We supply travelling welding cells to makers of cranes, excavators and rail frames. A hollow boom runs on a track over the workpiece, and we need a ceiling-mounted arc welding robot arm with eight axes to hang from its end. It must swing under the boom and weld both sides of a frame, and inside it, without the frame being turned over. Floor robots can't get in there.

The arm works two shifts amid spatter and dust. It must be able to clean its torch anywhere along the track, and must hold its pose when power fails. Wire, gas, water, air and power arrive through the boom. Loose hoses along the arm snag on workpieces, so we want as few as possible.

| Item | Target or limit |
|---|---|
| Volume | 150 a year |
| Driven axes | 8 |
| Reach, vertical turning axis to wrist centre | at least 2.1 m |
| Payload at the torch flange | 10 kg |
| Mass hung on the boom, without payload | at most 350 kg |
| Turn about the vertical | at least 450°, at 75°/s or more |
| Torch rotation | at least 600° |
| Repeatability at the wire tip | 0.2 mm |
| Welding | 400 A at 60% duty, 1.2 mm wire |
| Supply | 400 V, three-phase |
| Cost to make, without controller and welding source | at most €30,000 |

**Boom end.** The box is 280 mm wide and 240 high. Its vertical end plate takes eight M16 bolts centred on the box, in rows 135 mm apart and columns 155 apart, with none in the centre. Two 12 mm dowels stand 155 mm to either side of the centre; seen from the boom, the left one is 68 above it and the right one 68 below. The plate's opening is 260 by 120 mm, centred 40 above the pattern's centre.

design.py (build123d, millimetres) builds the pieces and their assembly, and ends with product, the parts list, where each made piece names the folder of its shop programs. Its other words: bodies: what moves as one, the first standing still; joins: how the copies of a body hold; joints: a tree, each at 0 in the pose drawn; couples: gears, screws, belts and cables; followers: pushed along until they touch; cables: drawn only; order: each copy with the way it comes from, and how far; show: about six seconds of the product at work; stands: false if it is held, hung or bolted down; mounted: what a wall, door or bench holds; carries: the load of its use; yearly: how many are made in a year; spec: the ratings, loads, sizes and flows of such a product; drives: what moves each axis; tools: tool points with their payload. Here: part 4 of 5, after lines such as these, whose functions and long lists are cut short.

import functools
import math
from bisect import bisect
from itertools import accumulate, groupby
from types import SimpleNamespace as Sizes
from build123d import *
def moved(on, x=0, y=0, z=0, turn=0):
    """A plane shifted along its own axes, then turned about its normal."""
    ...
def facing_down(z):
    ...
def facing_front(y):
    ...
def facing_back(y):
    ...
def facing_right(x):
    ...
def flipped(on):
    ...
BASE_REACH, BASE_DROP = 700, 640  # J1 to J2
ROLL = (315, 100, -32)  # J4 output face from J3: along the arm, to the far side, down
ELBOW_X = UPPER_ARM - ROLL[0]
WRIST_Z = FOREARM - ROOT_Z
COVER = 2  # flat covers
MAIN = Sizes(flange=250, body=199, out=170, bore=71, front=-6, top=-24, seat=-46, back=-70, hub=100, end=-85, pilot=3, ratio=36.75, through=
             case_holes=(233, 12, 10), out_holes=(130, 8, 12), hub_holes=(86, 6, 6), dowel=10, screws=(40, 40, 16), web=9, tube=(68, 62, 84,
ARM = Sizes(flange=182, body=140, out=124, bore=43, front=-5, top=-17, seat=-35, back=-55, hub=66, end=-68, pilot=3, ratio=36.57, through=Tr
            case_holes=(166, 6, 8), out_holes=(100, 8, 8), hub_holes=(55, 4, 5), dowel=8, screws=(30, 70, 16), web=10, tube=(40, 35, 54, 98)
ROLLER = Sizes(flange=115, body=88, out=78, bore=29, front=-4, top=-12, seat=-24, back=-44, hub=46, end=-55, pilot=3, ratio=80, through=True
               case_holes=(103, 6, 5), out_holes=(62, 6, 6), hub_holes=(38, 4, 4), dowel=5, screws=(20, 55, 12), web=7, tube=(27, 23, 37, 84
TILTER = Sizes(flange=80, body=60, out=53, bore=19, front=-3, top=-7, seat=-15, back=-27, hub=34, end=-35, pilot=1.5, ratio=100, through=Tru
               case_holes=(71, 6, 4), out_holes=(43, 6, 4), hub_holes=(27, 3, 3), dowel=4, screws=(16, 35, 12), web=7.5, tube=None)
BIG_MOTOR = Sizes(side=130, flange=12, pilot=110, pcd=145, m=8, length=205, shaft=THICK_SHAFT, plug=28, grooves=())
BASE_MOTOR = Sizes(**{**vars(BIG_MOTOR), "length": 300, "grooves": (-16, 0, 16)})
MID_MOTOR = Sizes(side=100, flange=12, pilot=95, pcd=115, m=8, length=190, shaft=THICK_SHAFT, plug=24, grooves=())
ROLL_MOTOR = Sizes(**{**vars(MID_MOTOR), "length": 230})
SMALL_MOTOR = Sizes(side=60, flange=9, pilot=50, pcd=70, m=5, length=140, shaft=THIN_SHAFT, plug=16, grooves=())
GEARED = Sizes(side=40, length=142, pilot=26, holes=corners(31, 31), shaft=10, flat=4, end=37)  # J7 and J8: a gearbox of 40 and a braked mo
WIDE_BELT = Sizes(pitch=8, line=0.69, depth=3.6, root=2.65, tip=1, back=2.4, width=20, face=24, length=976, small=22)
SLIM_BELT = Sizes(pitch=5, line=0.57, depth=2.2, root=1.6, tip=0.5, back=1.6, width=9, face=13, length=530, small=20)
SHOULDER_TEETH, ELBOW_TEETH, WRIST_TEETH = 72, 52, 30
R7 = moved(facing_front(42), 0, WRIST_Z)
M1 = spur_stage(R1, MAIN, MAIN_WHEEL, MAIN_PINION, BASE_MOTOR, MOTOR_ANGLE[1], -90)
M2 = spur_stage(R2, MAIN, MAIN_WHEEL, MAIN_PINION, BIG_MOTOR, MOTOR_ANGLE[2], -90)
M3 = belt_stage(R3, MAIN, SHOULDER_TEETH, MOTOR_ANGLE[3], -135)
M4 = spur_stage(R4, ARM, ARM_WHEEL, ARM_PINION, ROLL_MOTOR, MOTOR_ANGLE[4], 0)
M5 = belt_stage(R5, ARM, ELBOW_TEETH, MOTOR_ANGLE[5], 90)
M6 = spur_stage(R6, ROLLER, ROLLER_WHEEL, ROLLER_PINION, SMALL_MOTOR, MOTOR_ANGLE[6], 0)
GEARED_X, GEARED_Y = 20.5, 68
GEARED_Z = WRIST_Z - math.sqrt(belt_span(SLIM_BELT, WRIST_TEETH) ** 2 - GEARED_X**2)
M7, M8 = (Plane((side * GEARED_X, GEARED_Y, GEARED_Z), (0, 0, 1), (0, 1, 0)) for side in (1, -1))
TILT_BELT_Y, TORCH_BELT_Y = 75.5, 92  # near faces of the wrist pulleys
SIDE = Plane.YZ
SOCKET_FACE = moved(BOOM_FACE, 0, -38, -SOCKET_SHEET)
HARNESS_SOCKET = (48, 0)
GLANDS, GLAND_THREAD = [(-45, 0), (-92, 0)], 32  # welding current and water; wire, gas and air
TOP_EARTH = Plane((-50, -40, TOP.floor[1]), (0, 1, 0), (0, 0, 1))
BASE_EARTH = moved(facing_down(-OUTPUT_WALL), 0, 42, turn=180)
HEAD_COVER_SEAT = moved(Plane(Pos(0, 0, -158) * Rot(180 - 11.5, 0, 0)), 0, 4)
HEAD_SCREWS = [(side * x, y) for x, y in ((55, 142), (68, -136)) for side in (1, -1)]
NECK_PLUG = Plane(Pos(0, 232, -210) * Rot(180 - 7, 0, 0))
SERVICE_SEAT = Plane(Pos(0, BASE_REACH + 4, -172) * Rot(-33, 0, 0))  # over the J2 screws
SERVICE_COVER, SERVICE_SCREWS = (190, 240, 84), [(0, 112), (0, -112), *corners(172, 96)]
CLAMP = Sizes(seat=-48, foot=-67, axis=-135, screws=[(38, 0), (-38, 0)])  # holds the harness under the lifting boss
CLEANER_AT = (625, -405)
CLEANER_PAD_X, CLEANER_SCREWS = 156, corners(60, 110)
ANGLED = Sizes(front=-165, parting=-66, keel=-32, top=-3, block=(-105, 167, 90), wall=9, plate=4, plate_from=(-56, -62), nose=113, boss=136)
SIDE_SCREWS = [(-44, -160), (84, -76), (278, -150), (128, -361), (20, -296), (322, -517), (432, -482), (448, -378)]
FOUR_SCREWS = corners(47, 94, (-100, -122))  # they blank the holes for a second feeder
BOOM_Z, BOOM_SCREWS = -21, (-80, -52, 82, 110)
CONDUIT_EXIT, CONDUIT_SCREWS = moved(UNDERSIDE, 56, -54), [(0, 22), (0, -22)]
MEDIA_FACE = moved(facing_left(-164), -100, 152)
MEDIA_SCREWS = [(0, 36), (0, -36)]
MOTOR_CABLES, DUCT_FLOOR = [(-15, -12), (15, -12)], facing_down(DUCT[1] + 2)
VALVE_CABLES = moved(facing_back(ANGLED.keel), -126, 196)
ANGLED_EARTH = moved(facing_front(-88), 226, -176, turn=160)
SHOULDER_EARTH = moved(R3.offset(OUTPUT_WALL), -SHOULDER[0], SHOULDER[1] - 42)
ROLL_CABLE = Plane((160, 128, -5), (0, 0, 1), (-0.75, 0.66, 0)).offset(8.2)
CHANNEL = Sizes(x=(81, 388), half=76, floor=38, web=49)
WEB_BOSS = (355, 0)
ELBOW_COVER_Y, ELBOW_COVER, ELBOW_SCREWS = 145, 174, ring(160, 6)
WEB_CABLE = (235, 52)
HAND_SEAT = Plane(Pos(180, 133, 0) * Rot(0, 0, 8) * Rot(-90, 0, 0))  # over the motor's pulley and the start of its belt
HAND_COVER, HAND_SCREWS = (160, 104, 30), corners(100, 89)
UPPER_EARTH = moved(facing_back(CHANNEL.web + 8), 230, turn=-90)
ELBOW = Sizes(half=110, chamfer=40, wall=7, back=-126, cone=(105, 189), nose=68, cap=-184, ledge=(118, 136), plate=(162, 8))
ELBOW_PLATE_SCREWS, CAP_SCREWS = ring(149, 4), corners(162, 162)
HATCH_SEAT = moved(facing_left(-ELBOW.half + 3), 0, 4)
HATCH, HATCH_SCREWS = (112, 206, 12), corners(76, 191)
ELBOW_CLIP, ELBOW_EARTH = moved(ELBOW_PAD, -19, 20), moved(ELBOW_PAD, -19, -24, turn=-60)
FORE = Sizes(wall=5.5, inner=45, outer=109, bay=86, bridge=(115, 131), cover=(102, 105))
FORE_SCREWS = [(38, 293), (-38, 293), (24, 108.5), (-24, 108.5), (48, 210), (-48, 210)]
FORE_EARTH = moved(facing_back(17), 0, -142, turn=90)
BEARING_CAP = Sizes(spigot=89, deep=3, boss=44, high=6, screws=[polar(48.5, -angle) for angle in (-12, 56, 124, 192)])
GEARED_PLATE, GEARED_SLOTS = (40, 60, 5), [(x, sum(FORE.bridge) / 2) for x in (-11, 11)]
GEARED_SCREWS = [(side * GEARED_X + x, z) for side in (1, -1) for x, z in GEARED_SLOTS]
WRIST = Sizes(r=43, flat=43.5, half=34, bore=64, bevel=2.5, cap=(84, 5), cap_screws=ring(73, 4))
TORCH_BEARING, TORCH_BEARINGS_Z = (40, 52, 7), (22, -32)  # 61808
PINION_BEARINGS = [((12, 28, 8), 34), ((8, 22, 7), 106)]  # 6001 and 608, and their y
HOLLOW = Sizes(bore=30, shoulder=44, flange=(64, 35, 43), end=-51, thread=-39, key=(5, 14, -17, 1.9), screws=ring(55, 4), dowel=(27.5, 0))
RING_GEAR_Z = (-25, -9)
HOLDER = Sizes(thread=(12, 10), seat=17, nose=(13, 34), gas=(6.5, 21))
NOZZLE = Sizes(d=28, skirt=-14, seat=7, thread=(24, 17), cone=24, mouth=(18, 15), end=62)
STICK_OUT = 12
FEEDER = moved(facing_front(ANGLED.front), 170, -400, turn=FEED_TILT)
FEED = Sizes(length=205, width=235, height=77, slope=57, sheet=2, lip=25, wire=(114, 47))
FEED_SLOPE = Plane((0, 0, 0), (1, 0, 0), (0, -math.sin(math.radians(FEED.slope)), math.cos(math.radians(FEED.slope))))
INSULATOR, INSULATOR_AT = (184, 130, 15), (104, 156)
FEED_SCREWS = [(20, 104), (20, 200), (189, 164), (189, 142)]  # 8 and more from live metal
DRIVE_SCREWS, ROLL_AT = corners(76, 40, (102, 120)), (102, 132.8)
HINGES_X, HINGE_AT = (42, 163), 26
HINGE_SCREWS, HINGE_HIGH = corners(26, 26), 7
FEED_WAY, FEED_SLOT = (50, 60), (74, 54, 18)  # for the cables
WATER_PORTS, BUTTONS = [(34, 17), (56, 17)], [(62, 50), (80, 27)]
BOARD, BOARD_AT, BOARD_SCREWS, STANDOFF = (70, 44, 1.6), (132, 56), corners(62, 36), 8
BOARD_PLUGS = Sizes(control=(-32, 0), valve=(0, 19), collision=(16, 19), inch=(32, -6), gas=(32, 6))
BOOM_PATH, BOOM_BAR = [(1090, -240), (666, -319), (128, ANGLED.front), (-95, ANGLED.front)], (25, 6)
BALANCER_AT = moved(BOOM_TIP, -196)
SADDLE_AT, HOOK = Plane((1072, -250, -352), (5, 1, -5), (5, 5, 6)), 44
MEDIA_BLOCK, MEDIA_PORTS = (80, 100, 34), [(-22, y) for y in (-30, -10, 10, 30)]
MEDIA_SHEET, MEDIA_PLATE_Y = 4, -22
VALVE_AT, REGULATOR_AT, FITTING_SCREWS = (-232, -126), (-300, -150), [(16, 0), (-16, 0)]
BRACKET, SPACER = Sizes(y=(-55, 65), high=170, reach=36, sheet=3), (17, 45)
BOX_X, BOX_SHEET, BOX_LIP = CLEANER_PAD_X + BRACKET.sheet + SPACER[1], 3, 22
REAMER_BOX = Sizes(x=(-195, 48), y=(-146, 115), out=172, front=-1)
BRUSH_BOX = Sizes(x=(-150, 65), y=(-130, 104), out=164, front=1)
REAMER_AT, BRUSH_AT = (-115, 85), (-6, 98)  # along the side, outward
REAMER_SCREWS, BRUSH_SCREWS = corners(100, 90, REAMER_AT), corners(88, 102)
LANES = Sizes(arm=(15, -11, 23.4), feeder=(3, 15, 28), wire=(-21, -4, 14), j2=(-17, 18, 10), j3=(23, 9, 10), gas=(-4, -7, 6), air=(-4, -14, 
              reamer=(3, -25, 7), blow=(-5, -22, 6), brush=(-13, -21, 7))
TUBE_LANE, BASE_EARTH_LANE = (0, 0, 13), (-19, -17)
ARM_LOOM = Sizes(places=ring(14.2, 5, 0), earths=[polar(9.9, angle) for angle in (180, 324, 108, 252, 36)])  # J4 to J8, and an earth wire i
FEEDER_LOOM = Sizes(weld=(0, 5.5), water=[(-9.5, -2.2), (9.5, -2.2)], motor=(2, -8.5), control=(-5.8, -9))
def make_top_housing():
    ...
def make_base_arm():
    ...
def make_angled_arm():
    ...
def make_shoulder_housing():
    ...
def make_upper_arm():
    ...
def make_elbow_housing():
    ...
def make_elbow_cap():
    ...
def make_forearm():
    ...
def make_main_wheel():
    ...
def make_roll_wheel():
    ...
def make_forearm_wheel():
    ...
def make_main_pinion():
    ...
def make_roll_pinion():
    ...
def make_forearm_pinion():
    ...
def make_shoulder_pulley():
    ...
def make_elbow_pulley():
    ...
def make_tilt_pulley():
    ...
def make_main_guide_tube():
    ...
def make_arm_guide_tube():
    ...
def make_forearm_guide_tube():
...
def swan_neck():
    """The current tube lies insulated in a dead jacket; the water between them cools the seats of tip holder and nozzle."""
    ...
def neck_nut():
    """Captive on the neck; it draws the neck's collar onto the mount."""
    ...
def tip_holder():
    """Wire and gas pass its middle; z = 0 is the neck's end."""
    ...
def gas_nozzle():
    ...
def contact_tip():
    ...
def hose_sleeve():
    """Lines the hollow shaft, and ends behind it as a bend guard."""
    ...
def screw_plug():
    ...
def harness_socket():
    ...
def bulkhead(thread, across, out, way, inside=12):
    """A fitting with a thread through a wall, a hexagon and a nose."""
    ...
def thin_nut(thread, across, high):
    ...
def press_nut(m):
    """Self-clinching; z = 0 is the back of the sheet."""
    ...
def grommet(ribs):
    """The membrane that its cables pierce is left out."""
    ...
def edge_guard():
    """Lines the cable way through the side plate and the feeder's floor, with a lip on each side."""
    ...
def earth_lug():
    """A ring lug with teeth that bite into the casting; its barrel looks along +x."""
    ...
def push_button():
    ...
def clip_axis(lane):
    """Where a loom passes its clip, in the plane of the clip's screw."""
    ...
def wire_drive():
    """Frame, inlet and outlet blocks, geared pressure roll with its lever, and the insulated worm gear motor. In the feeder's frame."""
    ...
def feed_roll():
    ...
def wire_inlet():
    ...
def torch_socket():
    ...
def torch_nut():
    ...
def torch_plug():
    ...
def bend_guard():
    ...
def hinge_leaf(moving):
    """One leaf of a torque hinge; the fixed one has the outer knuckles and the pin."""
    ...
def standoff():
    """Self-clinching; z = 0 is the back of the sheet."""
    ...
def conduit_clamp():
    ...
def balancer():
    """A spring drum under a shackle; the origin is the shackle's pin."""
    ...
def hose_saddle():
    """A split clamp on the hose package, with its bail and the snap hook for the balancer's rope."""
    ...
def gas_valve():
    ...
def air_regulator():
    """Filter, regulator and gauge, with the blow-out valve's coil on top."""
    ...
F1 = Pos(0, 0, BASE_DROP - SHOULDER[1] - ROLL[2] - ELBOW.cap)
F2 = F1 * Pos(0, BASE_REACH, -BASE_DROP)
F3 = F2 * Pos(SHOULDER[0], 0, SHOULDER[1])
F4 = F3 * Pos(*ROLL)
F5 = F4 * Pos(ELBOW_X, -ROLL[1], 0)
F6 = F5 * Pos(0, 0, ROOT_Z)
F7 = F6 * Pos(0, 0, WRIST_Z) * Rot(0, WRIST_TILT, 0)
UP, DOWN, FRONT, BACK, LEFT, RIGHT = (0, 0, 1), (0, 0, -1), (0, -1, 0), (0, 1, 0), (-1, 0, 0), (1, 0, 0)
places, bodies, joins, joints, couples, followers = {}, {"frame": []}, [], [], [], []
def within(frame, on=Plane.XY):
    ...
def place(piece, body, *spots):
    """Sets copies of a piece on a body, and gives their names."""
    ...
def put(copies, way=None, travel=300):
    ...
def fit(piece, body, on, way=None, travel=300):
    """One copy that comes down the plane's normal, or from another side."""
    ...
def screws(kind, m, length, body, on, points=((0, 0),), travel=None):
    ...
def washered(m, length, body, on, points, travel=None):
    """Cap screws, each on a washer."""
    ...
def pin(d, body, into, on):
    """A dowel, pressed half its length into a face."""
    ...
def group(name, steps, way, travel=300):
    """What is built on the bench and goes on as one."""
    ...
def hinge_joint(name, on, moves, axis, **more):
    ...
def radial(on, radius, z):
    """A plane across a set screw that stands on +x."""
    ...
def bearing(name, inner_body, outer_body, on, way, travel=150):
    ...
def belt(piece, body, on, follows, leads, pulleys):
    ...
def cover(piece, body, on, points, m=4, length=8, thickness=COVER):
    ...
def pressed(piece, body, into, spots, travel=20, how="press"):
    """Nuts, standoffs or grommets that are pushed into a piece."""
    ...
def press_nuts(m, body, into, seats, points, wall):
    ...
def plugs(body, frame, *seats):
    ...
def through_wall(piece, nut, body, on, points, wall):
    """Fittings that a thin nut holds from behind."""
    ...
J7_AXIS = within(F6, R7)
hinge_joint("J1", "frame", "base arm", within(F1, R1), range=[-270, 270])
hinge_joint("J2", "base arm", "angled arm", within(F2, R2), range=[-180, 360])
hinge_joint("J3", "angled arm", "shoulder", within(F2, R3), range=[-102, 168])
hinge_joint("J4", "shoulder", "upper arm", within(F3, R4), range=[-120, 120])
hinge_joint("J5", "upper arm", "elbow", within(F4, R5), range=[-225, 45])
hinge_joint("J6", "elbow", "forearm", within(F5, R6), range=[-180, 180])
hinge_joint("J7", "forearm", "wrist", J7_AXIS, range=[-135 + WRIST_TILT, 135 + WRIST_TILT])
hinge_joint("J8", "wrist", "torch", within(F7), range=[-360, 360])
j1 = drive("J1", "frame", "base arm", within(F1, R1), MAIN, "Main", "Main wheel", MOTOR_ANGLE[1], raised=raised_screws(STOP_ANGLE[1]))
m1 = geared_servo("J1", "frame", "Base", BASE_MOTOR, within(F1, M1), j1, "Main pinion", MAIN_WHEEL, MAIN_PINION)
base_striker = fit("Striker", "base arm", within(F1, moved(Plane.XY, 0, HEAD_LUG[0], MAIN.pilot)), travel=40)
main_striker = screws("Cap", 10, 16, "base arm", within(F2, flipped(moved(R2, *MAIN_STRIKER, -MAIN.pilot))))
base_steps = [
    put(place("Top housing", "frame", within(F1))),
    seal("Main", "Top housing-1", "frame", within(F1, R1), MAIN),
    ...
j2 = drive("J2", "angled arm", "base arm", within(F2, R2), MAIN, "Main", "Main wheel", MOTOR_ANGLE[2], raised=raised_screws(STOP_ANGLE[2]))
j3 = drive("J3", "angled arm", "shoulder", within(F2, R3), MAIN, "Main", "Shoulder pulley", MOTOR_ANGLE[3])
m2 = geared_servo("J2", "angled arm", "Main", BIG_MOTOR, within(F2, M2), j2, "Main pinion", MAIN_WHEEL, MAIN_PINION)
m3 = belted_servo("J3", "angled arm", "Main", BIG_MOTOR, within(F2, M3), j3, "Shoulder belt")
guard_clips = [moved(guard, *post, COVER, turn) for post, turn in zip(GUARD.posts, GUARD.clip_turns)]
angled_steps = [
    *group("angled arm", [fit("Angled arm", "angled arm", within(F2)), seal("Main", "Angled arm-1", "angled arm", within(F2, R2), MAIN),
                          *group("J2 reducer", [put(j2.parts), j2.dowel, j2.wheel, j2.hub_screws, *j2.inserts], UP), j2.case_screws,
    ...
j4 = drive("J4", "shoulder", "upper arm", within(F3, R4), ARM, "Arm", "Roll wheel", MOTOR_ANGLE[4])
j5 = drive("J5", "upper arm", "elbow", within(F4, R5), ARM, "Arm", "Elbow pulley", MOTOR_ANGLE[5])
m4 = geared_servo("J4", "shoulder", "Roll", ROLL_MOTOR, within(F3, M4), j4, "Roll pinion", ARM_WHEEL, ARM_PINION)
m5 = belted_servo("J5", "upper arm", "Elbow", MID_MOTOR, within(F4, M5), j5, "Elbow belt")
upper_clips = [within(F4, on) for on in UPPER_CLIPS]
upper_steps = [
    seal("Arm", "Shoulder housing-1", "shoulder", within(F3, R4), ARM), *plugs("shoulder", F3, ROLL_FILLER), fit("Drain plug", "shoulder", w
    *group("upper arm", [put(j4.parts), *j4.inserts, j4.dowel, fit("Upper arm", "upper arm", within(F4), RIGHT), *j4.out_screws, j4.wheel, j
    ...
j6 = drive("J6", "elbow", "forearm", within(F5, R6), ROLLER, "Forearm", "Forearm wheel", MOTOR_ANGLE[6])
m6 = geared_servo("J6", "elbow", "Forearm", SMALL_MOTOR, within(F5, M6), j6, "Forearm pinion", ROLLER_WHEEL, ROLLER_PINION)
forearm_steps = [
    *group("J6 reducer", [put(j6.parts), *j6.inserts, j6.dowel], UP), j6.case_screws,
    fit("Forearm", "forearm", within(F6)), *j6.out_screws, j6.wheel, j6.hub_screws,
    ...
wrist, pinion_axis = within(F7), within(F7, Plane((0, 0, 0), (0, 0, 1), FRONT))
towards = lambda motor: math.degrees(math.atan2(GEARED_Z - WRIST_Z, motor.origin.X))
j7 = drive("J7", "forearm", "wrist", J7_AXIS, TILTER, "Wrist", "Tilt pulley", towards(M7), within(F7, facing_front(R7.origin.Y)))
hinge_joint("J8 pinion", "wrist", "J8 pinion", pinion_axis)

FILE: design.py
pinion_seat = lambda k: pinion_axis.offset(-PINION_BEARINGS[k][1] - PINION_BEARINGS[k][0][2])
key_seat = within(F7, moved(facing_right(TORCH_BEARING[0] / 2), 0, HOLLOW.key[2], turn=90))
wrist_bench = [
    fit("Wrist body", "wrist", wrist),
    bearing("Torch bearing", "torch", "wrist", wrist.offset(TORCH_BEARINGS_Z[0]), -wrist.z_dir),
    fit("Hollow shaft", "torch", wrist, travel=120),
    fit("Gear spacer", "torch", wrist.offset(RING_GEAR_Z[1]), -wrist.z_dir, 120),
    fit("Bevel ring gear", "torch", wrist, -wrist.z_dir, 80),
    fit("Shaft key", "torch", key_seat, -wrist.z_dir, 80),
    bearing("Torch bearing", "torch", "wrist", wrist.offset(TORCH_BEARINGS_Z[1]), -wrist.z_dir),
    fit("Wrist cap", "wrist", wrist, -wrist.z_dir, 80),
    screws("Cap", 3, 12, "wrist", within(F7, facing_down(-WRIST.half - WRIST.cap[1])), WRIST.cap_screws),
    fit("Nut spacer", "torch", wrist.offset(HOLLOW.thread - 1), -wrist.z_dir, 60),
    fit("Locknut", "torch", wrist.offset(HOLLOW.thread - 1), -wrist.z_dir, 60),
    *group("bevel pinion", [fit("Bevel pinion", "J8 pinion", pinion_axis), bearing("Pinion bearing", "J8 pinion", "wrist", pinion_seat(0), BACK)], BACK, 120),
]
joins += [["Torch bearing outer ring-1", "Wrist body-1", "press"], ["Torch bearing outer ring-2", "Wrist cap-1", "press"], ["Pinion bearing inner ring-1", "Bevel pinion-1", "press"],
          ["Pulley bearing inner ring-1", "Bevel pinion-1", "press"]]


def gear_motor(joint, name, flange, belt_y):
    """One of the two motors in the forearm, with its plate and pulley."""
    rotor, on = f"{joint} rotor", within(F6, flange)
    parts, seat = place(f"{name} motor", "forearm", on) + place(f"{name} shaft", rotor, on), on.offset(belt_y - GEARED_Y)
    hinge_joint(rotor, "forearm", rotor, on)
    bench = [fit("Wrist motor plate", "forearm", within(F6, moved(facing_front(GEARED_Y + GEARED_PLATE[2]), flange.origin.X))),
             put(parts, FRONT, 80), screws("Cap", 3, 10, "forearm", on.offset(GEARED_PLATE[2]), GEARED.holes), fit("Small wrist pulley", rotor, seat, travel=60),
             screws("Set", 4, 8, rotor, radial(seat, GEARED.flat + 8, SLIM_BELT.face / 2))]
    return Sizes(parts=parts, steps=group(f"{joint} motor", bench, BACK, 150), pinion=bench[3]["put"][0])


m7, m8 = gear_motor("J7", "Tilt", M7, TILT_BELT_Y), gear_motor("J8", "Torch", M8, TORCH_BELT_Y)
torch_pulley = pinion_axis.offset(-TORCH_BELT_Y - SLIM_BELT.face)
across = lambda points: [(x, -z) for x, z in points]
wrist_steps = [
    {"put": place("Earth lug", "forearm", within(F6, FORE_EARTH)), "path": [(0, 2, 10), (0, 140, 0)]}, screws("Cap", 6, 12, "forearm", within(F6, FORE_EARTH.offset(1.5)), travel=140),
    put(j7.parts, FRONT, 120), j7.case_screws, j7.dowel, *group("wrist", wrist_bench, FRONT, 200), *j7.out_screws, j7.wheel, j7.hub_screws,
    fit("Large wrist pulley", "J8 pinion", torch_pulley, BACK, 60),
    {"put": place("Set screw M4x8", "J8 pinion", radial(torch_pulley, GEARED.flat + 8, SLIM_BELT.face / 2)), "path": [tuple(torch_pulley.x_dir * 22), (0, 60, 0)]},
    *m7.steps, *m8.steps, *washered(5, 16, "forearm", within(F6, facing_back(GEARED_Y + GEARED_PLATE[2])), across(GEARED_SCREWS)),
    belt("Wrist belt", "forearm", j7.hub, "J7 rotor", "J7 input", [m7.pinion, "Tilt pulley-1"]),
    belt("Wrist belt", "forearm", moved(J7_AXIS, z=R7.origin.Y - TORCH_BELT_Y, turn=towards(M8)), "J8 rotor", "J8 pinion", [m8.pinion, "Large wrist pulley-1"]),  # its motor follows J7 too
    bearing("Pulley bearing", "J8 pinion", "forearm", pinion_seat(1), BACK),
    *cover("Bearing cap", "forearm", within(F6, moved(facing_back(FORE.outer), 0, -WRIST_Z)), BEARING_CAP.screws, 3),
]

# The torch
neck_end = within(F7, neck_path()[1])
torch_steps = [
    pin(4, "torch", "Hollow shaft-1", moved(wrist, *HOLLOW.dowel, HOLLOW.flange[2])),
    fit("Torch mount", "torch", wrist, travel=60), screws("Cap", 4, 12, "torch", wrist.offset(HOLLOW.flange[2] + 6), HOLLOW.screws, 110),
    put(place("Swan neck", "torch", wrist) + place("Neck nut", "torch", wrist), wrist.z_dir, 60),
    fit("Tip holder", "torch", neck_end, travel=60), fit("Contact tip", "torch", neck_end.offset(HOLDER.nose[1]), travel=40), fit("Gas nozzle", "torch", neck_end, travel=100),
    fit("Hose sleeve", "torch", wrist.offset(HOLLOW.end), -wrist.z_dir, 60),
]
joins.append(["Hose sleeve-1", "Hollow shaft-1", "press"])

# Covers, once the harness is in
side, feeder = within(F2, facing_front(ANGLED.front)), within(F2, FEEDER)
cover_steps = [
    *cover("Head cover", "base arm", within(F1, HEAD_COVER_SEAT), HEAD_SCREWS),
    *cover("Service cover", "base arm", within(F1, SERVICE_SEAT), SERVICE_SCREWS),
    *plugs("base arm", F1, NECK_PLUG),
    *group("side plate", [fit("Side plate", "angled arm", side.offset(-ANGLED.plate)), press_nuts(5, "angled arm", "Side plate-1", [feeder], FEED_SCREWS, ANGLED.plate)], FRONT, 80),
    screws("Button", 4, 10, "angled arm", side, SIDE_SCREWS),
    pressed("Ribbed grommet", "angled arm", "Angled arm-1", [within(F2, moved(DUCT_FLOOR, *p)) for p in MOTOR_CABLES]),
    pressed("Ribbed grommet", "angled arm", "Angled arm-1", [within(F2, VALVE_CABLES)]),
    pressed("Ribbed grommet", "shoulder", "Shoulder housing-1", [within(F3, ROLL_CABLE)]),
    pressed("Ribbed grommet", "upper arm", "Upper arm-1", [within(F4, moved(facing_front(CHANNEL.floor), *WEB_CABLE))]),
    screws("Button", 6, 10, "angled arm", side, FOUR_SCREWS),
    *cover("Elbow cover", "upper arm", within(F4, moved(facing_back(ELBOW_COVER_Y), ELBOW_X)), ELBOW_SCREWS),
    *cover("Hand cover", "upper arm", within(F4, HAND_SEAT), HAND_SCREWS),
    screws("Cap", 10, 12, "upper arm", within(F4, facing_front(CHANNEL.floor - 16)), [WEB_BOSS]),
    *cover("Hatch cover", "elbow", within(F5, HATCH_SEAT), HATCH_SCREWS, thickness=3),
    fit("Elbow cap", "elbow", within(F5), DOWN, 80), screws("Cap", 5, 25, "elbow", within(F5, facing_down(ELBOW.back - 15)), CAP_SCREWS),
    fit("Forearm cover", "forearm", within(F6, facing_front(FORE.outer + COVER)), BACK, 60),
    screws("Button", 3, 8, "forearm", within(F6, facing_back(FORE.outer + COVER)), across(FORE_SCREWS)),
]

# The wire feeder
wire_way = within(feeder, moved(facing_right(0), *FEED.wire))
outlet, board = within(feeder, SIDE.offset(FEED.length)), moved(feeder, *BOARD_AT, FEED.sheet)
hinge_seats = [within(feeder, moved(FEED_SLOPE, x, HINGE_AT)) for x in HINGES_X]
feed_unit = place("Wire drive", "angled arm", feeder) + place("Feed roll", "feed roll", moved(feeder, *ROLL_AT))
hinge_joint("wire feed", "angled arm", "feed roll", moved(feeder, *ROLL_AT))
hinge_joint("feeder cover", "angled arm", "feeder cover", within(hinge_seats[0], moved(facing_right(0), 0, HINGE_HIGH)), range=[0, 110], holds_by=["Fixed hinge leaf-1", "Moving hinge leaf-1"])
lip_nuts = press_nuts(4, "angled arm", "Feeder tray-1", hinge_seats, HINGE_SCREWS[2:], FEED.sheet)["put"]
under_lip = [tuple(hinge_seats[0].z_dir * -2.5), tuple(feeder.y_dir * 50), tuple(feeder.z_dir * 100)]
feeder_steps = [
    *group("feeder tray", [fit("Feeder tray", "angled arm", feeder), {"put": lip_nuts, "path": under_lip}, fit("Feeder insulator", "angled arm", feeder.offset(FEED.sheet), travel=100),
                           *through_wall("Water coupling", "Thin nut M10x1", "angled arm", outlet, WATER_PORTS, FEED.sheet),
                           *through_wall("Push button", "Thin nut M12x1", "angled arm", outlet, BUTTONS, FEED.sheet),
                           *through_wall("Inlet bush", "Bush nut M25", "angled arm", flipped(wire_way), [(0, 0)], FEED.sheet),
                           *through_wall("Socket bush", "Bush nut M40", "angled arm", outlet, [FEED.wire], FEED.sheet),
                           {**pressed("Standoff", "angled arm", "Feeder tray-1", [moved(board, *p, -FEED.sheet) for p in BOARD_SCREWS]), "from": BACK},
                           fit("Feeder board", "angled arm", board.offset(STANDOFF), travel=100),
                           screws("Cap", 3, 6, "angled arm", board.offset(STANDOFF + BOARD[2]), BOARD_SCREWS, 100)], FRONT, 100),
    pressed("Edge guard", "angled arm", "Side plate-1", [moved(feeder, *FEED_WAY, FEED.sheet)], 100, "snap"),
    screws("Cap", 5, 25, "angled arm", feeder.offset(FEED.sheet + INSULATOR[2]), FEED_SCREWS, 100),
    put(feed_unit, FRONT, 100), screws("Cap", 4, 16, "angled arm", feeder.offset(FEED.sheet + INSULATOR[2] + 8), DRIVE_SCREWS, 100),
    *(fit(piece, "angled arm", flipped(wire_way.offset(40)), travel=80) for piece in ("Wire inlet", "Conduit sleeve")),
    *(fit(piece, "angled arm", wire_way.offset(z), travel=80) for piece, z in (("Torch socket", 176), ("Torch nut", 252), ("Torch plug", 276), ("Bend guard", 344))),
    *group("feeder cover", [fit("Feeder cover", "feeder cover", feeder), press_nuts(4, "feeder cover", "Feeder cover-1", hinge_seats, HINGE_SCREWS[:2], FEED.sheet)], FRONT, 100),
    *(put(place("Fixed hinge leaf", "angled arm", seat) + place("Moving hinge leaf", "feeder cover", seat), seat.z_dir, 40) for seat in hinge_seats),
    *(screws("Button", 4, 10, body, seat.offset(6), points) for seat in hinge_seats for body, points in (("feeder cover", HINGE_SCREWS[:2]), ("angled arm", HINGE_SCREWS[2:]))),
]
joins += [["Bend guard-1", "Torch plug-1", "press"], ["Conduit sleeve-1", "Wire inlet-1", "press"]]

# Hose boom, conduit clamp and media group
shackle, media, conduit_exit = within(F2, BALANCER_AT), within(F2, MEDIA_FACE), within(F2, CONDUIT_EXIT)
media_top = media.offset(MEDIA_BLOCK[2])
valve, regulator = (within(F2, moved(facing_front(MEDIA_PLATE_Y - MEDIA_SHEET), *at)) for at in (VALVE_AT, REGULATOR_AT))
saddle = within(F2, SADDLE_AT)
# The saddle swings with the hose under the balancer's rope, which also pays out as the arm reaches
joints.append({"name": "saddle", "type": "ball", "on": "angled arm", "moves": "saddle", "at": tuple(saddle.origin), "axis": tuple(saddle.z_dir), "slack": True})
media_steps = [
    fit("Hose boom", "angled arm", within(F2), FRONT, 60),
    screws("Cap", 6, 16, "angled arm", within(F2, facing_front(ANGLED.front - BOOM_BAR[1])), [(x, BOOM_Z) for x in BOOM_SCREWS]),
    fit("Balancer", "angled arm", shackle, DOWN, 60), screws("Cap", 6, 20, "angled arm", shackle.offset(BOOM_BAR[1] + 7.2)),
    fit("Hose saddle", "saddle", saddle, FRONT, 60),
    fit("Conduit clamp", "angled arm", conduit_exit, travel=60), screws("Cap", 5, 16, "angled arm", conduit_exit.offset(8), CONDUIT_SCREWS),
    *group("media block", [fit("Media block", "angled arm", media), put(place("Push-in fitting", "angled arm", *(moved(media_top, *p) for p in MEDIA_PORTS)), LEFT, 40)], LEFT, 80),
    *group("media plate", [fit("Media plate", "angled arm", within(F2)),
                           fit("Gas valve", "angled arm", valve, travel=60), screws("Cap", 4, 10, "angled arm", valve.offset(6), FITTING_SCREWS),
                           fit("Air regulator", "angled arm", regulator, travel=60), screws("Cap", 4, 10, "angled arm", regulator.offset(6), FITTING_SCREWS)], LEFT, 80),
    screws("Cap", 6, 50, "angled arm", media_top.offset(MEDIA_SHEET), MEDIA_SCREWS),
]

# Torch cleaning units on both flanks of the base arm
right_pad, left_pad = (within(F1, Plane((side * CLEANER_PAD_X, *CLEANER_AT), (0, side, 0), (side, 0, 0))) for side in (1, -1))
reamer_box, brush_box = (pad.offset(BOX_X - CLEANER_PAD_X) for pad in (right_pad, left_pad))
reamer_seat = within(reamer_box, moved(facing_back(REAMER_BOX.y[0] + BOX_SHEET), REAMER_AT[0], -REAMER_AT[1]))
brush_seat = within(brush_box, moved(facing_back(BRUSH_BOX.y[1]), BRUSH_AT[0], -BRUSH_AT[1]))
brush_axis = within(brush_seat, moved(facing_right(0), 0, -96))
brush_unit = place("Brush motor", "base arm", brush_seat) + place("Brush shaft", "brush", brush_axis)
hinge_joint("brush", "base arm", "brush", brush_axis)


def cleaner(name, pad, on, box, nut_seats, inside):
    bracket = fit("Cleaner bracket", "base arm", moved(pad, turn=90 + 90 * box.front), travel=80)
    tray = [fit(f"{name} tray", "base arm", on), *(press_nuts(4, "base arm", f"{name} tray-1", [seat], points, BOX_SHEET) for seat, points in [(on.offset(box.out), hood_screws(box)), *nut_seats])]
    return [bracket, pressed("Grommet", "base arm", bracket["put"][0], [pad.offset(BRACKET.sheet)], how="snap"),
            put(place("Cleaner spacer", "base arm", *(moved(pad, *p, BRACKET.sheet) for p in CLEANER_SCREWS)), pad.z_dir, 60),
            *group(f"{name.lower()} tray", tray, on.z_dir, 60), screws("Cap", 8, 16, "base arm", on.offset(BOX_SHEET), CLEANER_SCREWS, 260),
            pressed("Grommet", "base arm", f"{name} tray-1", [on.offset(BOX_SHEET)], how="snap"), *inside,
            fit(f"{name} hood", "base arm", on, travel=220), screws("Button", 4, 10, "base arm", on.offset(box.out + BOX_SHEET), hood_screws(box))]


cleaner_steps = [
    *cleaner("Reamer", right_pad, reamer_box, REAMER_BOX, [],
             [fit("Reamer station", "base arm", reamer_seat, FRONT), screws("Button", 6, 12, "base arm", within(reamer_box, facing_front(REAMER_BOX.y[0])), REAMER_SCREWS)]),
    *cleaner("Brush", left_pad, brush_box, BRUSH_BOX, [(brush_seat, BRUSH_SCREWS)],
             [*group("brush", [put(brush_unit), fit("Wire brush", "brush", brush_axis, travel=40)], UP, 160), screws("Cap", 4, 12, "base arm", brush_seat.offset(6), BRUSH_SCREWS)]),
]


# ---------------------------------------------------------------- cables and hoses

cables = []
RUBBER, MOTOR_LEAD, TUBING, EARTH = "black rubber", "black plastic", "#e8e4d8 plastic", "#9cb828 plastic"


def leg(body, frame, *points):
    return [(body, within(frame).from_local_coords(p)) for p in points]


def laid(*legs):
    """The way round these corners, each with the widest bend that fits: its bodies, points and directions."""
    owners, points = zip(*sum(legs, []))
    runs = [b - a for a, b in zip(points, points[1:])]
    ways = [run.normalized() for run in runs]
    halves = [0, *(math.tan(math.radians(a.get_angle(b)) / 2) for a, b in zip(ways, ways[1:])), 0]
    spots = [(owners[0], points[0], ways[0])]
    for k in range(1, len(runs)):
        radius = min(runs[i].length / max(halves[i] + halves[i + 1], 1e-6) for i in (k - 1, k))
        before, after, reach = ways[k - 1], ways[k], radius * halves[k]
        crown = points[k] + (after - before) * reach / (2 + 2 / math.hypot(1, halves[k]))
        spots += [(owners[k], points[k] - before * reach, before), (owners[k], crown, (before + after).normalized()), (owners[k], points[k] + after * reach, after)]
    return [*spots, (owners[-1], points[-1], ways[-1])]


def beside(way, x, y):
    """The way of one lead of a loom; (x, y) is its place in the loom where that goes down through J1."""
    offset, before, out = Vector(x, y, 0), Vector(DOWN), []
    for body, at, along in way:
        offset, before = offset - (before + along) * (offset.dot(along) / (1 + before.dot(along))), along
        out.append((body, at + offset, along))
    return out

def lead(d, finish, *parts):
    """A cable along ways that are laid already, and round the corners between them."""
    *spots, end = [spot for size, run in groupby(sum(parts, []), len) for spot in (run if size == 3 else laid(list(run)))]
    spots = [spot for k, spot in enumerate(spots) if k == 0 or min((spot[1] - spots[k - 1][1]).length, (spot[1] - end[1]).length) > 2]
    cables.append({"d": d, "finish": finish, "through": [[body, tuple(at), tuple(way)] for body, at, way in [*spots, end]]})


def onward(way, run):
    """The end of a way and a corner straight ahead of it, for a lead that leaves its loom there."""
    body, at, along = way[-1]
    return [(body, at), (body, at + along * run)]


def plug(body, frame, flange, motor, run):
    """The last corner before a motor's plug, and the plug."""
    return leg(body, within(frame, flange), *(plug_place(motor).offset(z).origin for z in (run, 0)))


def at_lug(body, frame, on, run):
    return leg(body, within(frame, on), (17 + run, 0, 3.2 + run / 4), (17, 0, 3.2))


def clipped(body, on, lane, *places):
    """Points along a loom's way through a clip."""
    return leg(body, within(on, clip_axis(lane)), *((0, 0, z) for z in places))


def port(x, y=0):
    """The back of the harness socket, or of a gland."""
    return laid(leg("frame", within(F1, SOCKET_FACE), (x, y, -12), (x, y, -16)))


def down_to_j1(x, v, *_):
    """In the lane (x, v), from the top housing's room into the bore of J1."""
    high = SOCKET_FACE.origin.Z - v
    return leg("frame", F1, (x, 124, high), (x, v, high), (x, v, 121))


def through_clamp(x, v, *_, start=0):
    """On through J1 and level along the neck of the curved arm."""
    return leg("base arm", F1, (x, v, start), (x, v, CLAMP.axis + v), (x, 400, CLAMP.axis + v))


def into_j2(x, v, *_):
    return leg("base arm", F1, (x, BASE_REACH + v, CLAMP.axis + v), (x, BASE_REACH + v, -435)) + leg("base arm", F2, (x, v, 30))


def to_angled_arm(x, v, *_):
    """All the way from the top housing to the lower end of J2."""
    return down_to_j1(x, v) + through_clamp(x, v) + into_j2(x, v) + inside((x, v, -92))


def into_j6(x, y, wider=0):
    """A slack loop across the elbow housing, and up through J6."""
    return leg("elbow", F5, (x - 56, y, 34 - wider), (x - 56, y, 86 + wider), (x, y, 86 + wider), (x, y, 128)) + leg("forearm", F6, (x, y, 0))


def inside(*points):
    return leg("angled arm", F2, *points)


def in_feeder(*points):
    return leg("angled arm", feeder, *points)


(socket_x, _), (weld_x, _), (wire_x, _) = HARNESS_SOCKET, *GLANDS
board_top = FEED.sheet + STANDOFF + BOARD[2] + 4
at_board = lambda socket, x=0, y=0: (BOARD_AT[0] + socket[0] + x, BOARD_AT[1] + socket[1] + y, board_top)

# Leads and hoses are made for 360 degrees of torsion a metre. They are threaded from the motor's end with every joint at mid-travel, and their contacts clipped into the socket last.
# Clamp and clips give each joint its own free length: 0.85 m for the 270 degrees either way of J1, 1.2 m for those of J2, 0.9 m for J3 and J4, 0.55 m each for J5 and J6.

# The arm loom, in lengths that each end where a lead leaves it
to_guard = laid(to_angled_arm(*LANES.arm), inside((*LANES.arm[:2], -128), (16, -148, -138), (150, -144, -144)), clipped("angled arm", guard_clips[0], LANES.arm, -66, 8))
to_shoulder = to_guard + laid(clipped("angled arm", guard_clips[0], LANES.arm, 8, 34), inside((360, -152, -420), (352, -104, -420)),
                              leg("shoulder", F3, (-3, -10, 0), (8, 35, -8), (64, 35, -6)))
to_upper_arm = to_shoulder + laid(onward(to_shoulder, 68), leg("shoulder", F3, (187, *ROLL[1:]), (222, *ROLL[1:])),
                                  leg("upper arm", F4, (-10, 0, 0), (44, 0, 0), (56, 66, 30)), clipped("upper arm", upper_clips[0], LANES.arm, -39, 8))
to_elbow = to_upper_arm + laid(clipped("upper arm", upper_clips[0], LANES.arm, 8, 23), clipped("upper arm", upper_clips[1], LANES.arm, -68, 10),
                               leg("upper arm", F4, (479, 120, 0), (492, 90, 0)), leg("elbow", F5, (0, 100, 0), (-17, 46, -23), (10, 16, -104)),
                               clipped("elbow", within(F5, ELBOW_CLIP), LANES.arm, 43, -8))
arm_port = lambda x, y: port(socket_x + 18 + x, y - 3)
j4_lead, j5_lead, j6_lead, *wrist_leads = (arm_port(*p) + beside(way, *p) for way, p in zip((to_shoulder, to_upper_arm, to_elbow, to_elbow, to_elbow), ARM_LOOM.places))

# Motor leads
lead(10, MOTOR_LEAD, leg("frame", within(F1, SOCKET_FACE), (socket_x + 44, 0, -12), (socket_x + 44, 0, -222)), leg("frame", F1, (82, -22, 322)), plug("frame", F1, M1, BASE_MOTOR, 28))
lead(10, MOTOR_LEAD, leg("frame", within(F1, SOCKET_FACE), (socket_x - 22, 10, -12), (socket_x - 22, 10, -50)), leg("frame", F1, (-4, 66, 172), (*LANES.j2[:2], 158), (*LANES.j2[:2], 121)), through_clamp(*LANES.j2), into_j2(*LANES.j2),
     inside((*LANES.j2[:2], -120), (-15, 12, -170), (-15, 12, -210), (-14, 12, -230)), plug("angled arm", F2, M2, BIG_MOTOR, 32))
lead(10, MOTOR_LEAD, port(socket_x - 8, 10), to_angled_arm(*LANES.j3), inside((*LANES.j3[:2], -120), (15, 12, -170), (15, 12, -210), (12, 20, -290)), plug("angled arm", F2, M3, BIG_MOTOR, 30))
lead(8, MOTOR_LEAD, j4_lead, onward(j4_lead, 40), leg("shoulder", F3, (188, 66, 0)), leg("shoulder", within(F3, ROLL_CABLE), (0, 0, -30), (0, 0, 62)), plug("shoulder", F3, M4, ROLL_MOTOR, 70))
lead(8, MOTOR_LEAD, j5_lead, onward(j5_lead, 12), leg("upper arm", F4, (WEB_CABLE[0], 88, 60), (WEB_CABLE[0], 43, WEB_CABLE[1]), (WEB_CABLE[0], 20, WEB_CABLE[1])), plug("upper arm", F4, M5, MID_MOTOR, 64))
lead(8, MOTOR_LEAD, j6_lead, onward(j6_lead, 76), leg("elbow", F5, (80, 66, 44)), plug("elbow", F5, M6, SMALL_MOTOR, 90))
for side, way in zip((1, -1), wrist_leads):
    lead(8, MOTOR_LEAD, way, onward(way, 66), into_j6(2, 4.5 * side), leg("forearm", F6, (2, 4.5 * side, 66), (GEARED_X * side, 24, 130), (GEARED_X * side, 24, GEARED_Z + 22)))

# Earth wires, one from the socket to each casting; five of them lie in the arm loom
angled_earth, shoulder_earth, upper_earth, elbow_earth, fore_earth = (arm_port(*p) + beside(way, *p) for way, p in zip((to_guard, to_shoulder, to_upper_arm, to_elbow, to_elbow), ARM_LOOM.earths))
lead(3.5, EARTH, leg("frame", within(F1, SOCKET_FACE), (socket_x - 50, -13, -12), (socket_x - 50, -13, -40)), leg("frame", F1, (-50, 170, 246), (-100, 120, 242), (-74, 72, 176)), at_lug("frame", F1, TOP_EARTH, 50))
lead(3.5, EARTH, port(socket_x - 44, -13), down_to_j1(*BASE_EARTH_LANE), leg("base arm", F1, (*BASE_EARTH_LANE, -68), (-64, -24, -68)), at_lug("base arm", F1, BASE_EARTH, 40))
lead(3.5, EARTH, fore_earth, onward(fore_earth, 59), into_j6(-5, 0, 7), leg("forearm", F6, (-5, 0, 42), (0, 24, 96)), at_lug("forearm", F6, FORE_EARTH, 12))
lead(3.5, EARTH, angled_earth, onward(angled_earth, 10), inside((224, -132, -262), (184, -140, -200), (170, -136, -178)), at_lug("angled arm", F2, ANGLED_EARTH, 26))
lead(3.5, EARTH, shoulder_earth, onward(shoulder_earth, 10), leg("shoulder", F3, (84, 44, 28), (58, 30, 42)), at_lug("shoulder", F3, SHOULDER_EARTH, 12))
lead(3.5, EARTH, upper_earth, onward(upper_earth, 20), leg("upper arm", F4, (226, 66, 62)), at_lug("upper arm", F4, UPPER_EARTH, 13))
lead(3.5, EARTH, elbow_earth, onward(elbow_earth, 6), leg("elbow", F5, (62, 22, 0), (56, 44, 28)), at_lug("elbow", F5, ELBOW_EARTH, 26))

# The feeder loom: welding current, water, the feed motor's lead and the controls
to_feeder = laid(to_angled_arm(*LANES.feeder), inside((*LANES.feeder[:2], -198), (-41, -109, -162)), clipped("angled arm", guard_clips[1], LANES.feeder, 18, -30))
weld_lead, motor_lead, control_lead, *water_leads = (beside(to_feeder, *p) for p in (FEEDER_LOOM.weld, FEEDER_LOOM.motor, FEEDER_LOOM.control, *FEEDER_LOOM.water))
lead(16, RUBBER, port(weld_x, 4), weld_lead, onward(weld_lead, 84), in_feeder((25, 70, -24), (93, 62, 40), (146, 81, 47), (166, 100, 46)))
for (y, z), way, x, low in zip(WATER_PORTS, water_leads, (-4.5, 4.5), (40, 52)):
    lead(8, RUBBER, port(weld_x + x, -7.5), way, onward(way, 72), in_feeder((-2, low, -32), (64, low, 22), (133, y, 23), (179, y, z), (FEED.length - 12, y, z)))
lead(9, MOTOR_LEAD, port(socket_x - 36, -2), motor_lead, onward(motor_lead, 88), in_feeder((36, 74, -6), (66, 86, 36), (70, 124, 45), (70, 160, 45)))
lead(6, MOTOR_LEAD, port(socket_x - 48, -3), control_lead, onward(control_lead, 76), in_feeder((28, 60, -8), (52, 54, 0), at_board(BOARD_PLUGS.control, -20), at_board(BOARD_PLUGS.control)))

# The wire's conduit, with no bend under 150 mm radius
lead(14, RUBBER, leg("frame", within(F1, SOCKET_FACE), (wire_x - 4, 0, 33), (wire_x - 4, 0, -36)), leg("frame", F1, (*LANES.wire[:2], SOCKET_FACE.origin.Z), (*LANES.wire[:2], 70)),
     through_clamp(*LANES.wire, start=12), into_j2(*LANES.wire), inside((*LANES.wire[:2], -64), (*LANES.wire[:2], -141)), leg("angled arm", conduit_exit, (0, 0, -48), (0, 0, 24)))

# Gas and air, out to their valves and back to the feeder; the leads of the two valves
through_block = lambda p, *zs: leg("angled arm", media, *((*p, z) for z in zs))
in_tube_clip = lambda x, y, *places: leg("angled arm", within(guard_clips[2], clip_axis(TUBE_LANE)), *((x, y, z) for z in places))


def to_valve(on, side, top, high):
    """Out through the keel's grommet, over the valve and down into its plug."""
    over = on.from_local_coords((0, top + 22, high)) - F2.position
    return [*leg("angled arm", within(F2, VALVE_CABLES), (0, 3 * side, -22), (0, 3 * side, 14 + 2 * side)), *inside((over.X, -18, over.Z)),
            *leg("angled arm", on, (0, top + 22, high), (0, top, high))]


for k, (lane, on) in enumerate(((LANES.gas, valve), (LANES.air, regulator))):
    inlet, back = MEDIA_PORTS[2 * k], MEDIA_PORTS[2 * k + 1]
    lead(6, TUBING, port(wire_x + 7, 4 - 8 * k), to_angled_arm(*lane), inside((*lane[:2], -108 - 17 * k), (-93, -84, -132 - 27 * k)), through_block(inlet, -52, 92 + 70 * k),
         leg("angled arm", on, (-40, 0, 22), (-10, 0, 22)))
    lead(6, TUBING, leg("angled arm", on, (-14 * k, -14 + 14 * k, 22 - 8 * k), (-60 * k, -90 + 60 * k, 40)), inside((-270 - 30 * k, -122, -250 - 20 * k)), through_block(back, 100 + 20 * k, -90),
         inside((-2, -144, -153 - 7 * k)), in_tube_clip(6.2 * k - 3.1, 0, -16, 8, 26), in_feeder((42 - 11 * k, 79, -8 - 11 * k), (72 + 31 * k, 74, 30 - 6 * k), (156 + 12 * k, 82 - 7 * k, 28), (156 + 12 * k, 100, 28)))
lead(3.5, MOTOR_LEAD, in_feeder(at_board(BOARD_PLUGS.valve), at_board(BOARD_PLUGS.valve, 0, 11), (71, 85, 34), (47, 81, -16)), in_tube_clip(0, 4.4, 12, -67),
     inside((12, -140, -160), (-84, -90, -196)), to_valve(valve, -1, 68, 20))
lead(3.5, MOTOR_LEAD, port(socket_x - 42, -9), to_angled_arm(*LANES.valve), inside((*LANES.valve[:2], -130), (-30, -72, -158), (-110, -92, -190)), to_valve(regulator, 1, 56, 28))

# Feeder controls
for (y, z), socket in zip(BUTTONS, (BOARD_PLUGS.inch, BOARD_PLUGS.gas)):
    lead(3, MOTOR_LEAD, in_feeder(at_board(socket), at_board(socket, 12), (178, y, z), (FEED.length - 14, y, z)))
lead(3, MOTOR_LEAD, in_feeder(at_board(BOARD_PLUGS.collision), at_board(BOARD_PLUGS.collision, 0, 11), (188, 88, 26), (188, 102, 36)))

# Cleaning units
for d, finish, start, lane, side, up, target in ((7, MOTOR_LEAD, port(socket_x - 22, -10), LANES.reamer, 1, 4, reamer_seat), (6, TUBING, port(wire_x + 1, -9), LANES.blow, 1, -4, reamer_seat),
                                                 (7, MOTOR_LEAD, port(socket_x - 34, -12), LANES.brush, -1, 0, brush_seat)):
    last = leg("base arm", target, (85, up, 150), (40, up, 150)) if side > 0 else leg("base arm", target, (-16, 68, -96), (-16, 35, -96))
    lead(d, finish, start, down_to_j1(*lane), through_clamp(*lane),
         leg("base arm", F1, (lane[0], 490, CLAMP.axis + lane[1]), (lane[0], CLEANER_AT[0], CLEANER_AT[1] + up), (side * (BOX_X + 4 + 76 * (side > 0)), CLEANER_AT[0], CLEANER_AT[1] + up)), last)

# Outside: the wire conduit, the torch's hose package under its balancer, and its two water hoses
OUTER_CONDUIT = [(-196, -200, -402), (-326, -210, -392), (-366, -210, -262), (-330, -210, -150), (-176, -210, -48), (-24, -210, -86)]
HOSE_LOOP = [(800, -212, -640), (1010, -232, -560)], [(1387, 39, -322), (1565, 168, -192)]  # 1.8 m hang free, for the whole reach
WATER_LOOPS = [[(430, -196, -560), (400, -204, -640), (326, -204, -628), (330, -204, -500), (420, -206, -470)], [(408, -192, -566), (436, -194, -622), (510, -208, -580)]]
lead(22, RUBBER, leg("angled arm", conduit_exit, (0, 0, 24), (0, 0, 80)), inside(*OUTER_CONDUIT), leg("angled arm", wire_way, (0, 0, -170), (0, 0, -58)))
lead(24, RUBBER, leg("angled arm", wire_way, (0, 0, 360), (0, 0, 510)), inside(*HOSE_LOOP[0]), leg("angled arm", saddle, (0, 0, -62), (0, 0, -13), (0, 0, 13), (0, 0, 66)), inside(*HOSE_LOOP[1]),
     leg("torch", F7, (-70, 140, -385), (0, 0, -200), (0, 0, -95), (0, 0, HOLLOW.flange[2] - 4)))
lead(2, "steel", leg("angled arm", shackle, (68, -168, BOOM_BAR[1] / 2)), leg("saddle", saddle, (-74 - HOOK, 0, 0)))
for (y, z), loop, at in zip(WATER_PORTS, WATER_LOOPS, (300, 330)):
    lead(8, RUBBER, in_feeder((FEED.length + 30, y, z), (FEED.length + 62, y, z)), inside(*loop), leg("angled arm", wire_way, (-24, 0, at)))

# The wire between the rolls and at the arc, and its liner in the neck
neck_line = neck_path()[0]
liner = [((0, 0, HOLLOW.flange[2] - 4), UP), *((neck_line @ (k / 16), neck_line % (k / 16)) for k in range(15)), (neck_path()[1].offset(HOLDER.nose[1] - 8).origin, neck_line % 1)]
lead(1.2, "copper", leg("angled arm", wire_way, (0.3, 0, -58), (0.3, 0, 236)))
lead(1.2, "copper", leg("torch", neck_end, (0, 0, HOLDER.nose[1] - 8), (0, 0, NOZZLE.end + STICK_OUT)))
lead(4.5, "steel", [("torch", wrist.from_local_coords(at), wrist.from_local_coords(way) - wrist.origin) for at, way in liner])


if __name__ == "__main__":
    assembly = Compound(children=[
        *[at * piece for piece in [make_main_wheel()] for at in places["Main wheel"]],  # Main wheel
        *[at * piece for piece in [make_main_guide_tube()] for at in places["Main guide tube"]],  # Main guide tube
        *[at * piece for piece in [make_main_pinion()] for at in places["Main pinion"]],  # Main pinion
        *[at * piece for piece in [make_top_housing()] for at in places["Top housing"]],  # Top housing
        *[at * piece for piece in [make_socket_plate()] for at in places["Socket plate"]],  # Socket plate
        *[at * piece for piece in [make_base_arm()] for at in places["Base arm"]],  # Base arm
        *[at * piece for piece in [make_main_axis_flange()] for at in places["Main axis flange"]],  # Main axis flange
        *[at * piece for piece in [make_shoulder_pulley()] for at in places["Shoulder pulley"]],  # Shoulder pulley
        *[at * piece for piece in [make_angled_arm()] for at in places["Angled arm"]],  # Angled arm
        *[at * piece for piece in [make_shoulder_housing()] for at in places["Shoulder housing"]],  # Shoulder housing
        *[at * piece for piece in [make_shoulder_cover()] for at in places["Shoulder cover"]],  # Shoulder cover
        *[at * piece for piece in [make_roll_wheel()] for at in places["Roll wheel"]],  # Roll wheel
        *[at * piece for piece in [make_arm_guide_tube()] for at in places["Arm guide tube"]],  # Arm guide tube
        *[at * piece for piece in [make_elbow_pulley()] for at in places["Elbow pulley"]],  # Elbow pulley
        *[at * piece for piece in [make_roll_pinion()] for at in places["Roll pinion"]],  # Roll pinion
        *[at * piece for piece in [make_upper_arm()] for at in places["Upper arm"]],  # Upper arm
        *[at * piece for piece in [make_elbow_housing()] for at in places["Elbow housing"]],  # Elbow housing
        *[at * piece for piece in [make_forearm_wheel()] for at in places["Forearm wheel"]],  # Forearm wheel
        *[at * piece for piece in [make_forearm_guide_tube()] for at in places["Forearm guide tube"]],  # Forearm guide tube
        *[at * piece for piece in [make_forearm_pinion()] for at in places["Forearm pinion"]],  # Forearm pinion
        *[at * piece for piece in [make_forearm()] for at in places["Forearm"]],  # Forearm
        *[at * piece for piece in [make_roll_motor_plate()] for at in places["Roll motor plate"]],  # Roll motor plate
        *[at * piece for piece in [make_tilt_pulley()] for at in places["Tilt pulley"]],  # Tilt pulley
        *[at * piece for piece in [make_wrist_body()] for at in places["Wrist body"]],  # Wrist body
        *[at * piece for piece in [make_hollow_shaft()] for at in places["Hollow shaft"]],  # Hollow shaft
        *[at * piece for piece in [make_gear_spacer()] for at in places["Gear spacer"]],  # Gear spacer
        *[at * piece for piece in [make_wrist_cap()] for at in places["Wrist cap"]],  # Wrist cap
        *[at * piece for piece in [make_nut_spacer()] for at in places["Nut spacer"]],  # Nut spacer
        *[at * piece for piece in [make_wrist_motor_plate()] for at in places["Wrist motor plate"]],  # Wrist motor plate
        *[at * piece for piece in [make_head_cover()] for at in places["Head cover"]],  # Head cover
        *[at * piece for piece in [make_service_cover()] for at in places["Service cover"]],  # Service cover
        *[at * piece for piece in [make_side_plate()] for at in places["Side plate"]],  # Side plate
        *[at * piece for piece in [make_elbow_cover()] for at in places["Elbow cover"]],  # Elbow cover
        *[at * piece for piece in [make_hatch_cover()] for at in places["Hatch cover"]],  # Hatch cover
        *[at * piece for piece in [make_elbow_cap()] for at in places["Elbow cap"]],  # Elbow cap
        *[at * piece for piece in [make_forearm_cover()] for at in places["Forearm cover"]],  # Forearm cover
        *[at * piece for piece in [make_feeder_tray()] for at in places["Feeder tray"]],  # Feeder tray
        *[at * piece for piece in [make_feeder_board()] for at in places["Feeder board"]],  # Feeder board
        *[at * piece for piece in [make_feeder_insulator()] for at in places["Feeder insulator"]],  # Feeder insulator
        *[at * piece for piece in [make_feeder_cover()] for at in places["Feeder cover"]],  # Feeder cover
        *[at * piece for piece in [make_hose_boom()] for at in places["Hose boom"]],  # Hose boom
        *[at * piece for piece in [make_media_block()] for at in places["Media block"]],  # Media block
        *[at * piece for piece in [make_media_plate()] for at in places["Media plate"]],  # Media plate
        *[at * piece for piece in [make_cleaner_bracket()] for at in places["Cleaner bracket"]],  # Cleaner bracket
        *[at * piece for piece in [make_reamer_tray()] for at in places["Reamer tray"]],  # Reamer tray
        *[at * piece for piece in [make_reamer_hood()] for at in places["Reamer hood"]],  # Reamer hood
        *[at * piece for piece in [make_brush_tray()] for at in places["Brush tray"]],  # Brush tray
        *[at * piece for piece in [make_brush_hood()] for at in places["Brush hood"]],  # Brush hood
        *[at * piece for piece in [make_stop_collar()] for at in places["Stop collar"]],  # Stop collar
        *[at * piece for piece in [make_base_stop_ring()] for at in places["Base stop ring"]],  # Base stop ring
        *[at * piece for piece in [make_main_stop_ring()] for at in places["Main stop ring"]],  # Main stop ring
        *[at * piece for piece in [make_striker()] for at in places["Striker"]],  # Striker
        *[at * piece for piece in [make_jack_block()] for at in places["Jack block"]],  # Jack block
        *[at * piece for piece in [make_belt_guard()] for at in places["Belt guard"]],  # Belt guard
        *[at * piece for piece in [make_hand_cover()] for at in places["Hand cover"]],  # Hand cover
        *[at * piece for piece in [make_bearing_cap()] for at in places["Bearing cap"]],  # Bearing cap
        *[at * piece for piece in [reducer_case(MAIN)] for at in places["Main reducer case"]],  # Main reducer case
        *[at * piece for piece in [reducer_output(MAIN)] for at in places["Main reducer output"]],  # Main reducer output
        *[at * piece for piece in [reducer_input(MAIN)] for at in places["Main reducer input"]],  # Main reducer input
        *[at * piece for piece in [motor_stator(BASE_MOTOR)] for at in places["Base motor"]],  # Base motor
        *[at * piece for piece in [motor_rotor(BASE_MOTOR)] for at in places["Base rotor"]],  # Base rotor
        *[at * piece for piece in [shaft_seal(MAIN)] for at in places["Main shaft seal"]],  # Main shaft seal
        *[at * piece for piece in [earth_lug()] for at in places["Earth lug"]],  # Earth lug
        *[at * piece for piece in [harness_socket()] for at in places["Harness socket"]],  # Harness socket
        *[at * piece for piece in [bulkhead(GLAND_THREAD, 40, 30, 25)] for at in places["Gland"]],  # Gland
        *[at * piece for piece in [thin_nut(GLAND_THREAD, 36, 5)] for at in places["Gland nut"]],  # Gland nut
        *[at * piece for piece in [screw_plug()] for at in places["Screw plug"]],  # Screw plug
        *[at * piece for piece in [screw_plug()] for at in places["Drain plug"]],  # Drain plug
        *[at * piece for piece in [motor_stator(BIG_MOTOR)] for at in places["Main motor"]],  # Main motor
        *[at * piece for piece in [motor_rotor(BIG_MOTOR)] for at in places["Main rotor"]],  # Main rotor
        *[at * piece for piece in [drive_pulley()] for at in places["Motor pulley"]],  # Motor pulley
        *[at * piece for piece in [washer(6)] for at in places["Washer M6"]],  # Washer M6
        *[at * piece for piece in [timing_belt(WIDE_BELT, SHOULDER_TEETH)] for at in places["Shoulder belt"]],  # Shoulder belt
        *[at * piece for piece in [reducer_case(ARM)] for at in places["Arm reducer case"]],  # Arm reducer case
        *[at * piece for piece in [reducer_output(ARM)] for at in places["Arm reducer output"]],  # Arm reducer output
        *[at * piece for piece in [reducer_input(ARM)] for at in places["Arm reducer input"]],  # Arm reducer input
        *[at * piece for piece in [motor_stator(ROLL_MOTOR)] for at in places["Roll motor"]],  # Roll motor
        *[at * piece for piece in [motor_rotor(ROLL_MOTOR)] for at in places["Roll rotor"]],  # Roll rotor
        *[at * piece for piece in [motor_stator(MID_MOTOR)] for at in places["Elbow motor"]],  # Elbow motor
        *[at * piece for piece in [motor_rotor(MID_MOTOR)] for at in places["Elbow rotor"]],  # Elbow rotor
        *[at * piece for piece in [timing_belt(WIDE_BELT, ELBOW_TEETH)] for at in places["Elbow belt"]],  # Elbow belt
        *[at * piece for piece in [shaft_seal(ARM)] for at in places["Arm shaft seal"]],  # Arm shaft seal
        *[at * piece for piece in [reducer_case(ROLLER)] for at in places["Forearm reducer case"]],  # Forearm reducer case
        *[at * piece for piece in [reducer_output(ROLLER)] for at in places["Forearm reducer output"]],  # Forearm reducer output
        *[at * piece for piece in [reducer_input(ROLLER)] for at in places["Forearm reducer input"]],  # Forearm reducer input
        *[at * piece for piece in [motor_stator(SMALL_MOTOR)] for at in places["Forearm motor"]],  # Forearm motor
        *[at * piece for piece in [motor_rotor(SMALL_MOTOR)] for at in places["Forearm rotor"]],  # Forearm rotor
        *[at * piece for piece in [reducer_case(TILTER)] for at in places["Wrist reducer case"]],  # Wrist reducer case
        *[at * piece for piece in [reducer_output(TILTER)] for at in places["Wrist reducer output"]],  # Wrist reducer output
        *[at * piece for piece in [reducer_input(TILTER)] for at in places["Wrist reducer input"]],  # Wrist reducer input
        *[at * piece for piece in [bearing_rings(*TORCH_BEARING)[0]] for at in places["Torch bearing inner ring"]],  # Torch bearing inner ring
        *[at * piece for piece in [bearing_rings(*TORCH_BEARING)[1]] for at in places["Torch bearing outer ring"]],  # Torch bearing outer ring
        *[at * piece for piece in [shaft_key()] for at in places["Shaft key"]],  # Shaft key
        *[at * piece for piece in [ring_gear()] for at in places["Bevel ring gear"]],  # Bevel ring gear
        *[at * piece for piece in [locknut()] for at in places["Locknut"]],  # Locknut
        *[at * piece for piece in [pinion_shaft()] for at in places["Bevel pinion"]],  # Bevel pinion
        *[at * piece for piece in [bearing_rings(*PINION_BEARINGS[0][0])[0]] for at in places["Pinion bearing inner ring"]],  # Pinion bearing inner ring
        *[at * piece for piece in [bearing_rings(*PINION_BEARINGS[0][0])[1]] for at in places["Pinion bearing outer ring"]],  # Pinion bearing outer ring
        *[at * piece for piece in [geared_case()] for at in places["Tilt motor"]],  # Tilt motor
        *[at * piece for piece in [geared_shaft()] for at in places["Tilt shaft"]],  # Tilt shaft
        *[at * piece for piece in [wrist_pulley(SLIM_BELT.small)] for at in places["Small wrist pulley"]],  # Small wrist pulley
        *[at * piece for piece in [geared_case()] for at in places["Torch motor"]],  # Torch motor
        *[at * piece for piece in [geared_shaft()] for at in places["Torch shaft"]],  # Torch shaft
        *[at * piece for piece in [bearing_rings(*PINION_BEARINGS[1][0])[0]] for at in places["Pulley bearing inner ring"]],  # Pulley bearing inner ring
        *[at * piece for piece in [bearing_rings(*PINION_BEARINGS[1][0])[1]] for at in places["Pulley bearing outer ring"]],  # Pulley bearing outer ring
        *[at * piece for piece in [wrist_pulley(WRIST_TEETH)] for at in places["Large wrist pulley"]],  # Large wrist pulley
        *[at * piece for piece in [washer(5)] for at in places["Washer M5"]],  # Washer M5

        *[at * piece for piece in [timing_belt(SLIM_BELT, WRIST_TEETH)] for at in places["Wrist belt"]],  # Wrist belt
        *[at * piece for piece in [torch_mount()] for at in places["Torch mount"]],  # Torch mount
        *[at * piece for piece in [swan_neck()] for at in places["Swan neck"]],  # Swan neck
        *[at * piece for piece in [neck_nut()] for at in places["Neck nut"]],  # Neck nut
        *[at * piece for piece in [tip_holder()] for at in places["Tip holder"]],  # Tip holder
        *[at * piece for piece in [gas_nozzle()] for at in places["Gas nozzle"]],  # Gas nozzle
        *[at * piece for piece in [contact_tip()] for at in places["Contact tip"]],  # Contact tip
        *[at * piece for piece in [hose_sleeve()] for at in places["Hose sleeve"]],  # Hose sleeve
        *[at * piece for piece in [press_nut(5)] for at in places["Press nut M5"]],  # Press nut M5
        *[at * piece for piece in [grommet(3)] for at in places["Ribbed grommet"]],  # Ribbed grommet
        *[at * piece for piece in [wire_drive()] for at in places["Wire drive"]],  # Wire drive
        *[at * piece for piece in [feed_roll()] for at in places["Feed roll"]],  # Feed roll
        *[at * piece for piece in [press_nut(4)] for at in places["Press nut M4"]],  # Press nut M4
        *[at * piece for piece in [bulkhead(10, 14, 30, 7)] for at in places["Water coupling"]],  # Water coupling
        *[at * piece for piece in [push_button()] for at in places["Push button"]],  # Push button
        *[at * piece for piece in [standoff()] for at in places["Standoff"]],  # Standoff
        *[at * piece for piece in [edge_guard()] for at in places["Edge guard"]],  # Edge guard
        *[at * piece for piece in [wire_inlet()] for at in places["Wire inlet"]],  # Wire inlet
        *[at * piece for piece in [torch_socket()] for at in places["Torch socket"]],  # Torch socket
        *[at * piece for piece in [torch_nut()] for at in places["Torch nut"]],  # Torch nut
        *[at * piece for piece in [torch_plug()] for at in places["Torch plug"]],  # Torch plug
        *[at * piece for piece in [bend_guard()] for at in places["Bend guard"]],  # Bend guard
        *[at * piece for piece in [hinge_leaf(False)] for at in places["Fixed hinge leaf"]],  # Fixed hinge leaf
        *[at * piece for piece in [hinge_leaf(True)] for at in places["Moving hinge leaf"]],  # Moving hinge leaf
        *[at * piece for piece in [balancer()] for at in places["Balancer"]],  # Balancer
        *[at * piece for piece in [hose_saddle()] for at in places["Hose saddle"]],  # Hose saddle
        *[at * piece for piece in [conduit_clamp()] for at in places["Conduit clamp"]],  # Conduit clamp
        *[at * piece for piece in [bulkhead(10, 14, 20, 6.2, 7)] for at in places["Push-in fitting"]],  # Push-in fitting
        *[at * piece for piece in [gas_valve()] for at in places["Gas valve"]],  # Gas valve
        *[at * piece for piece in [air_regulator()] for at in places["Air regulator"]],  # Air regulator
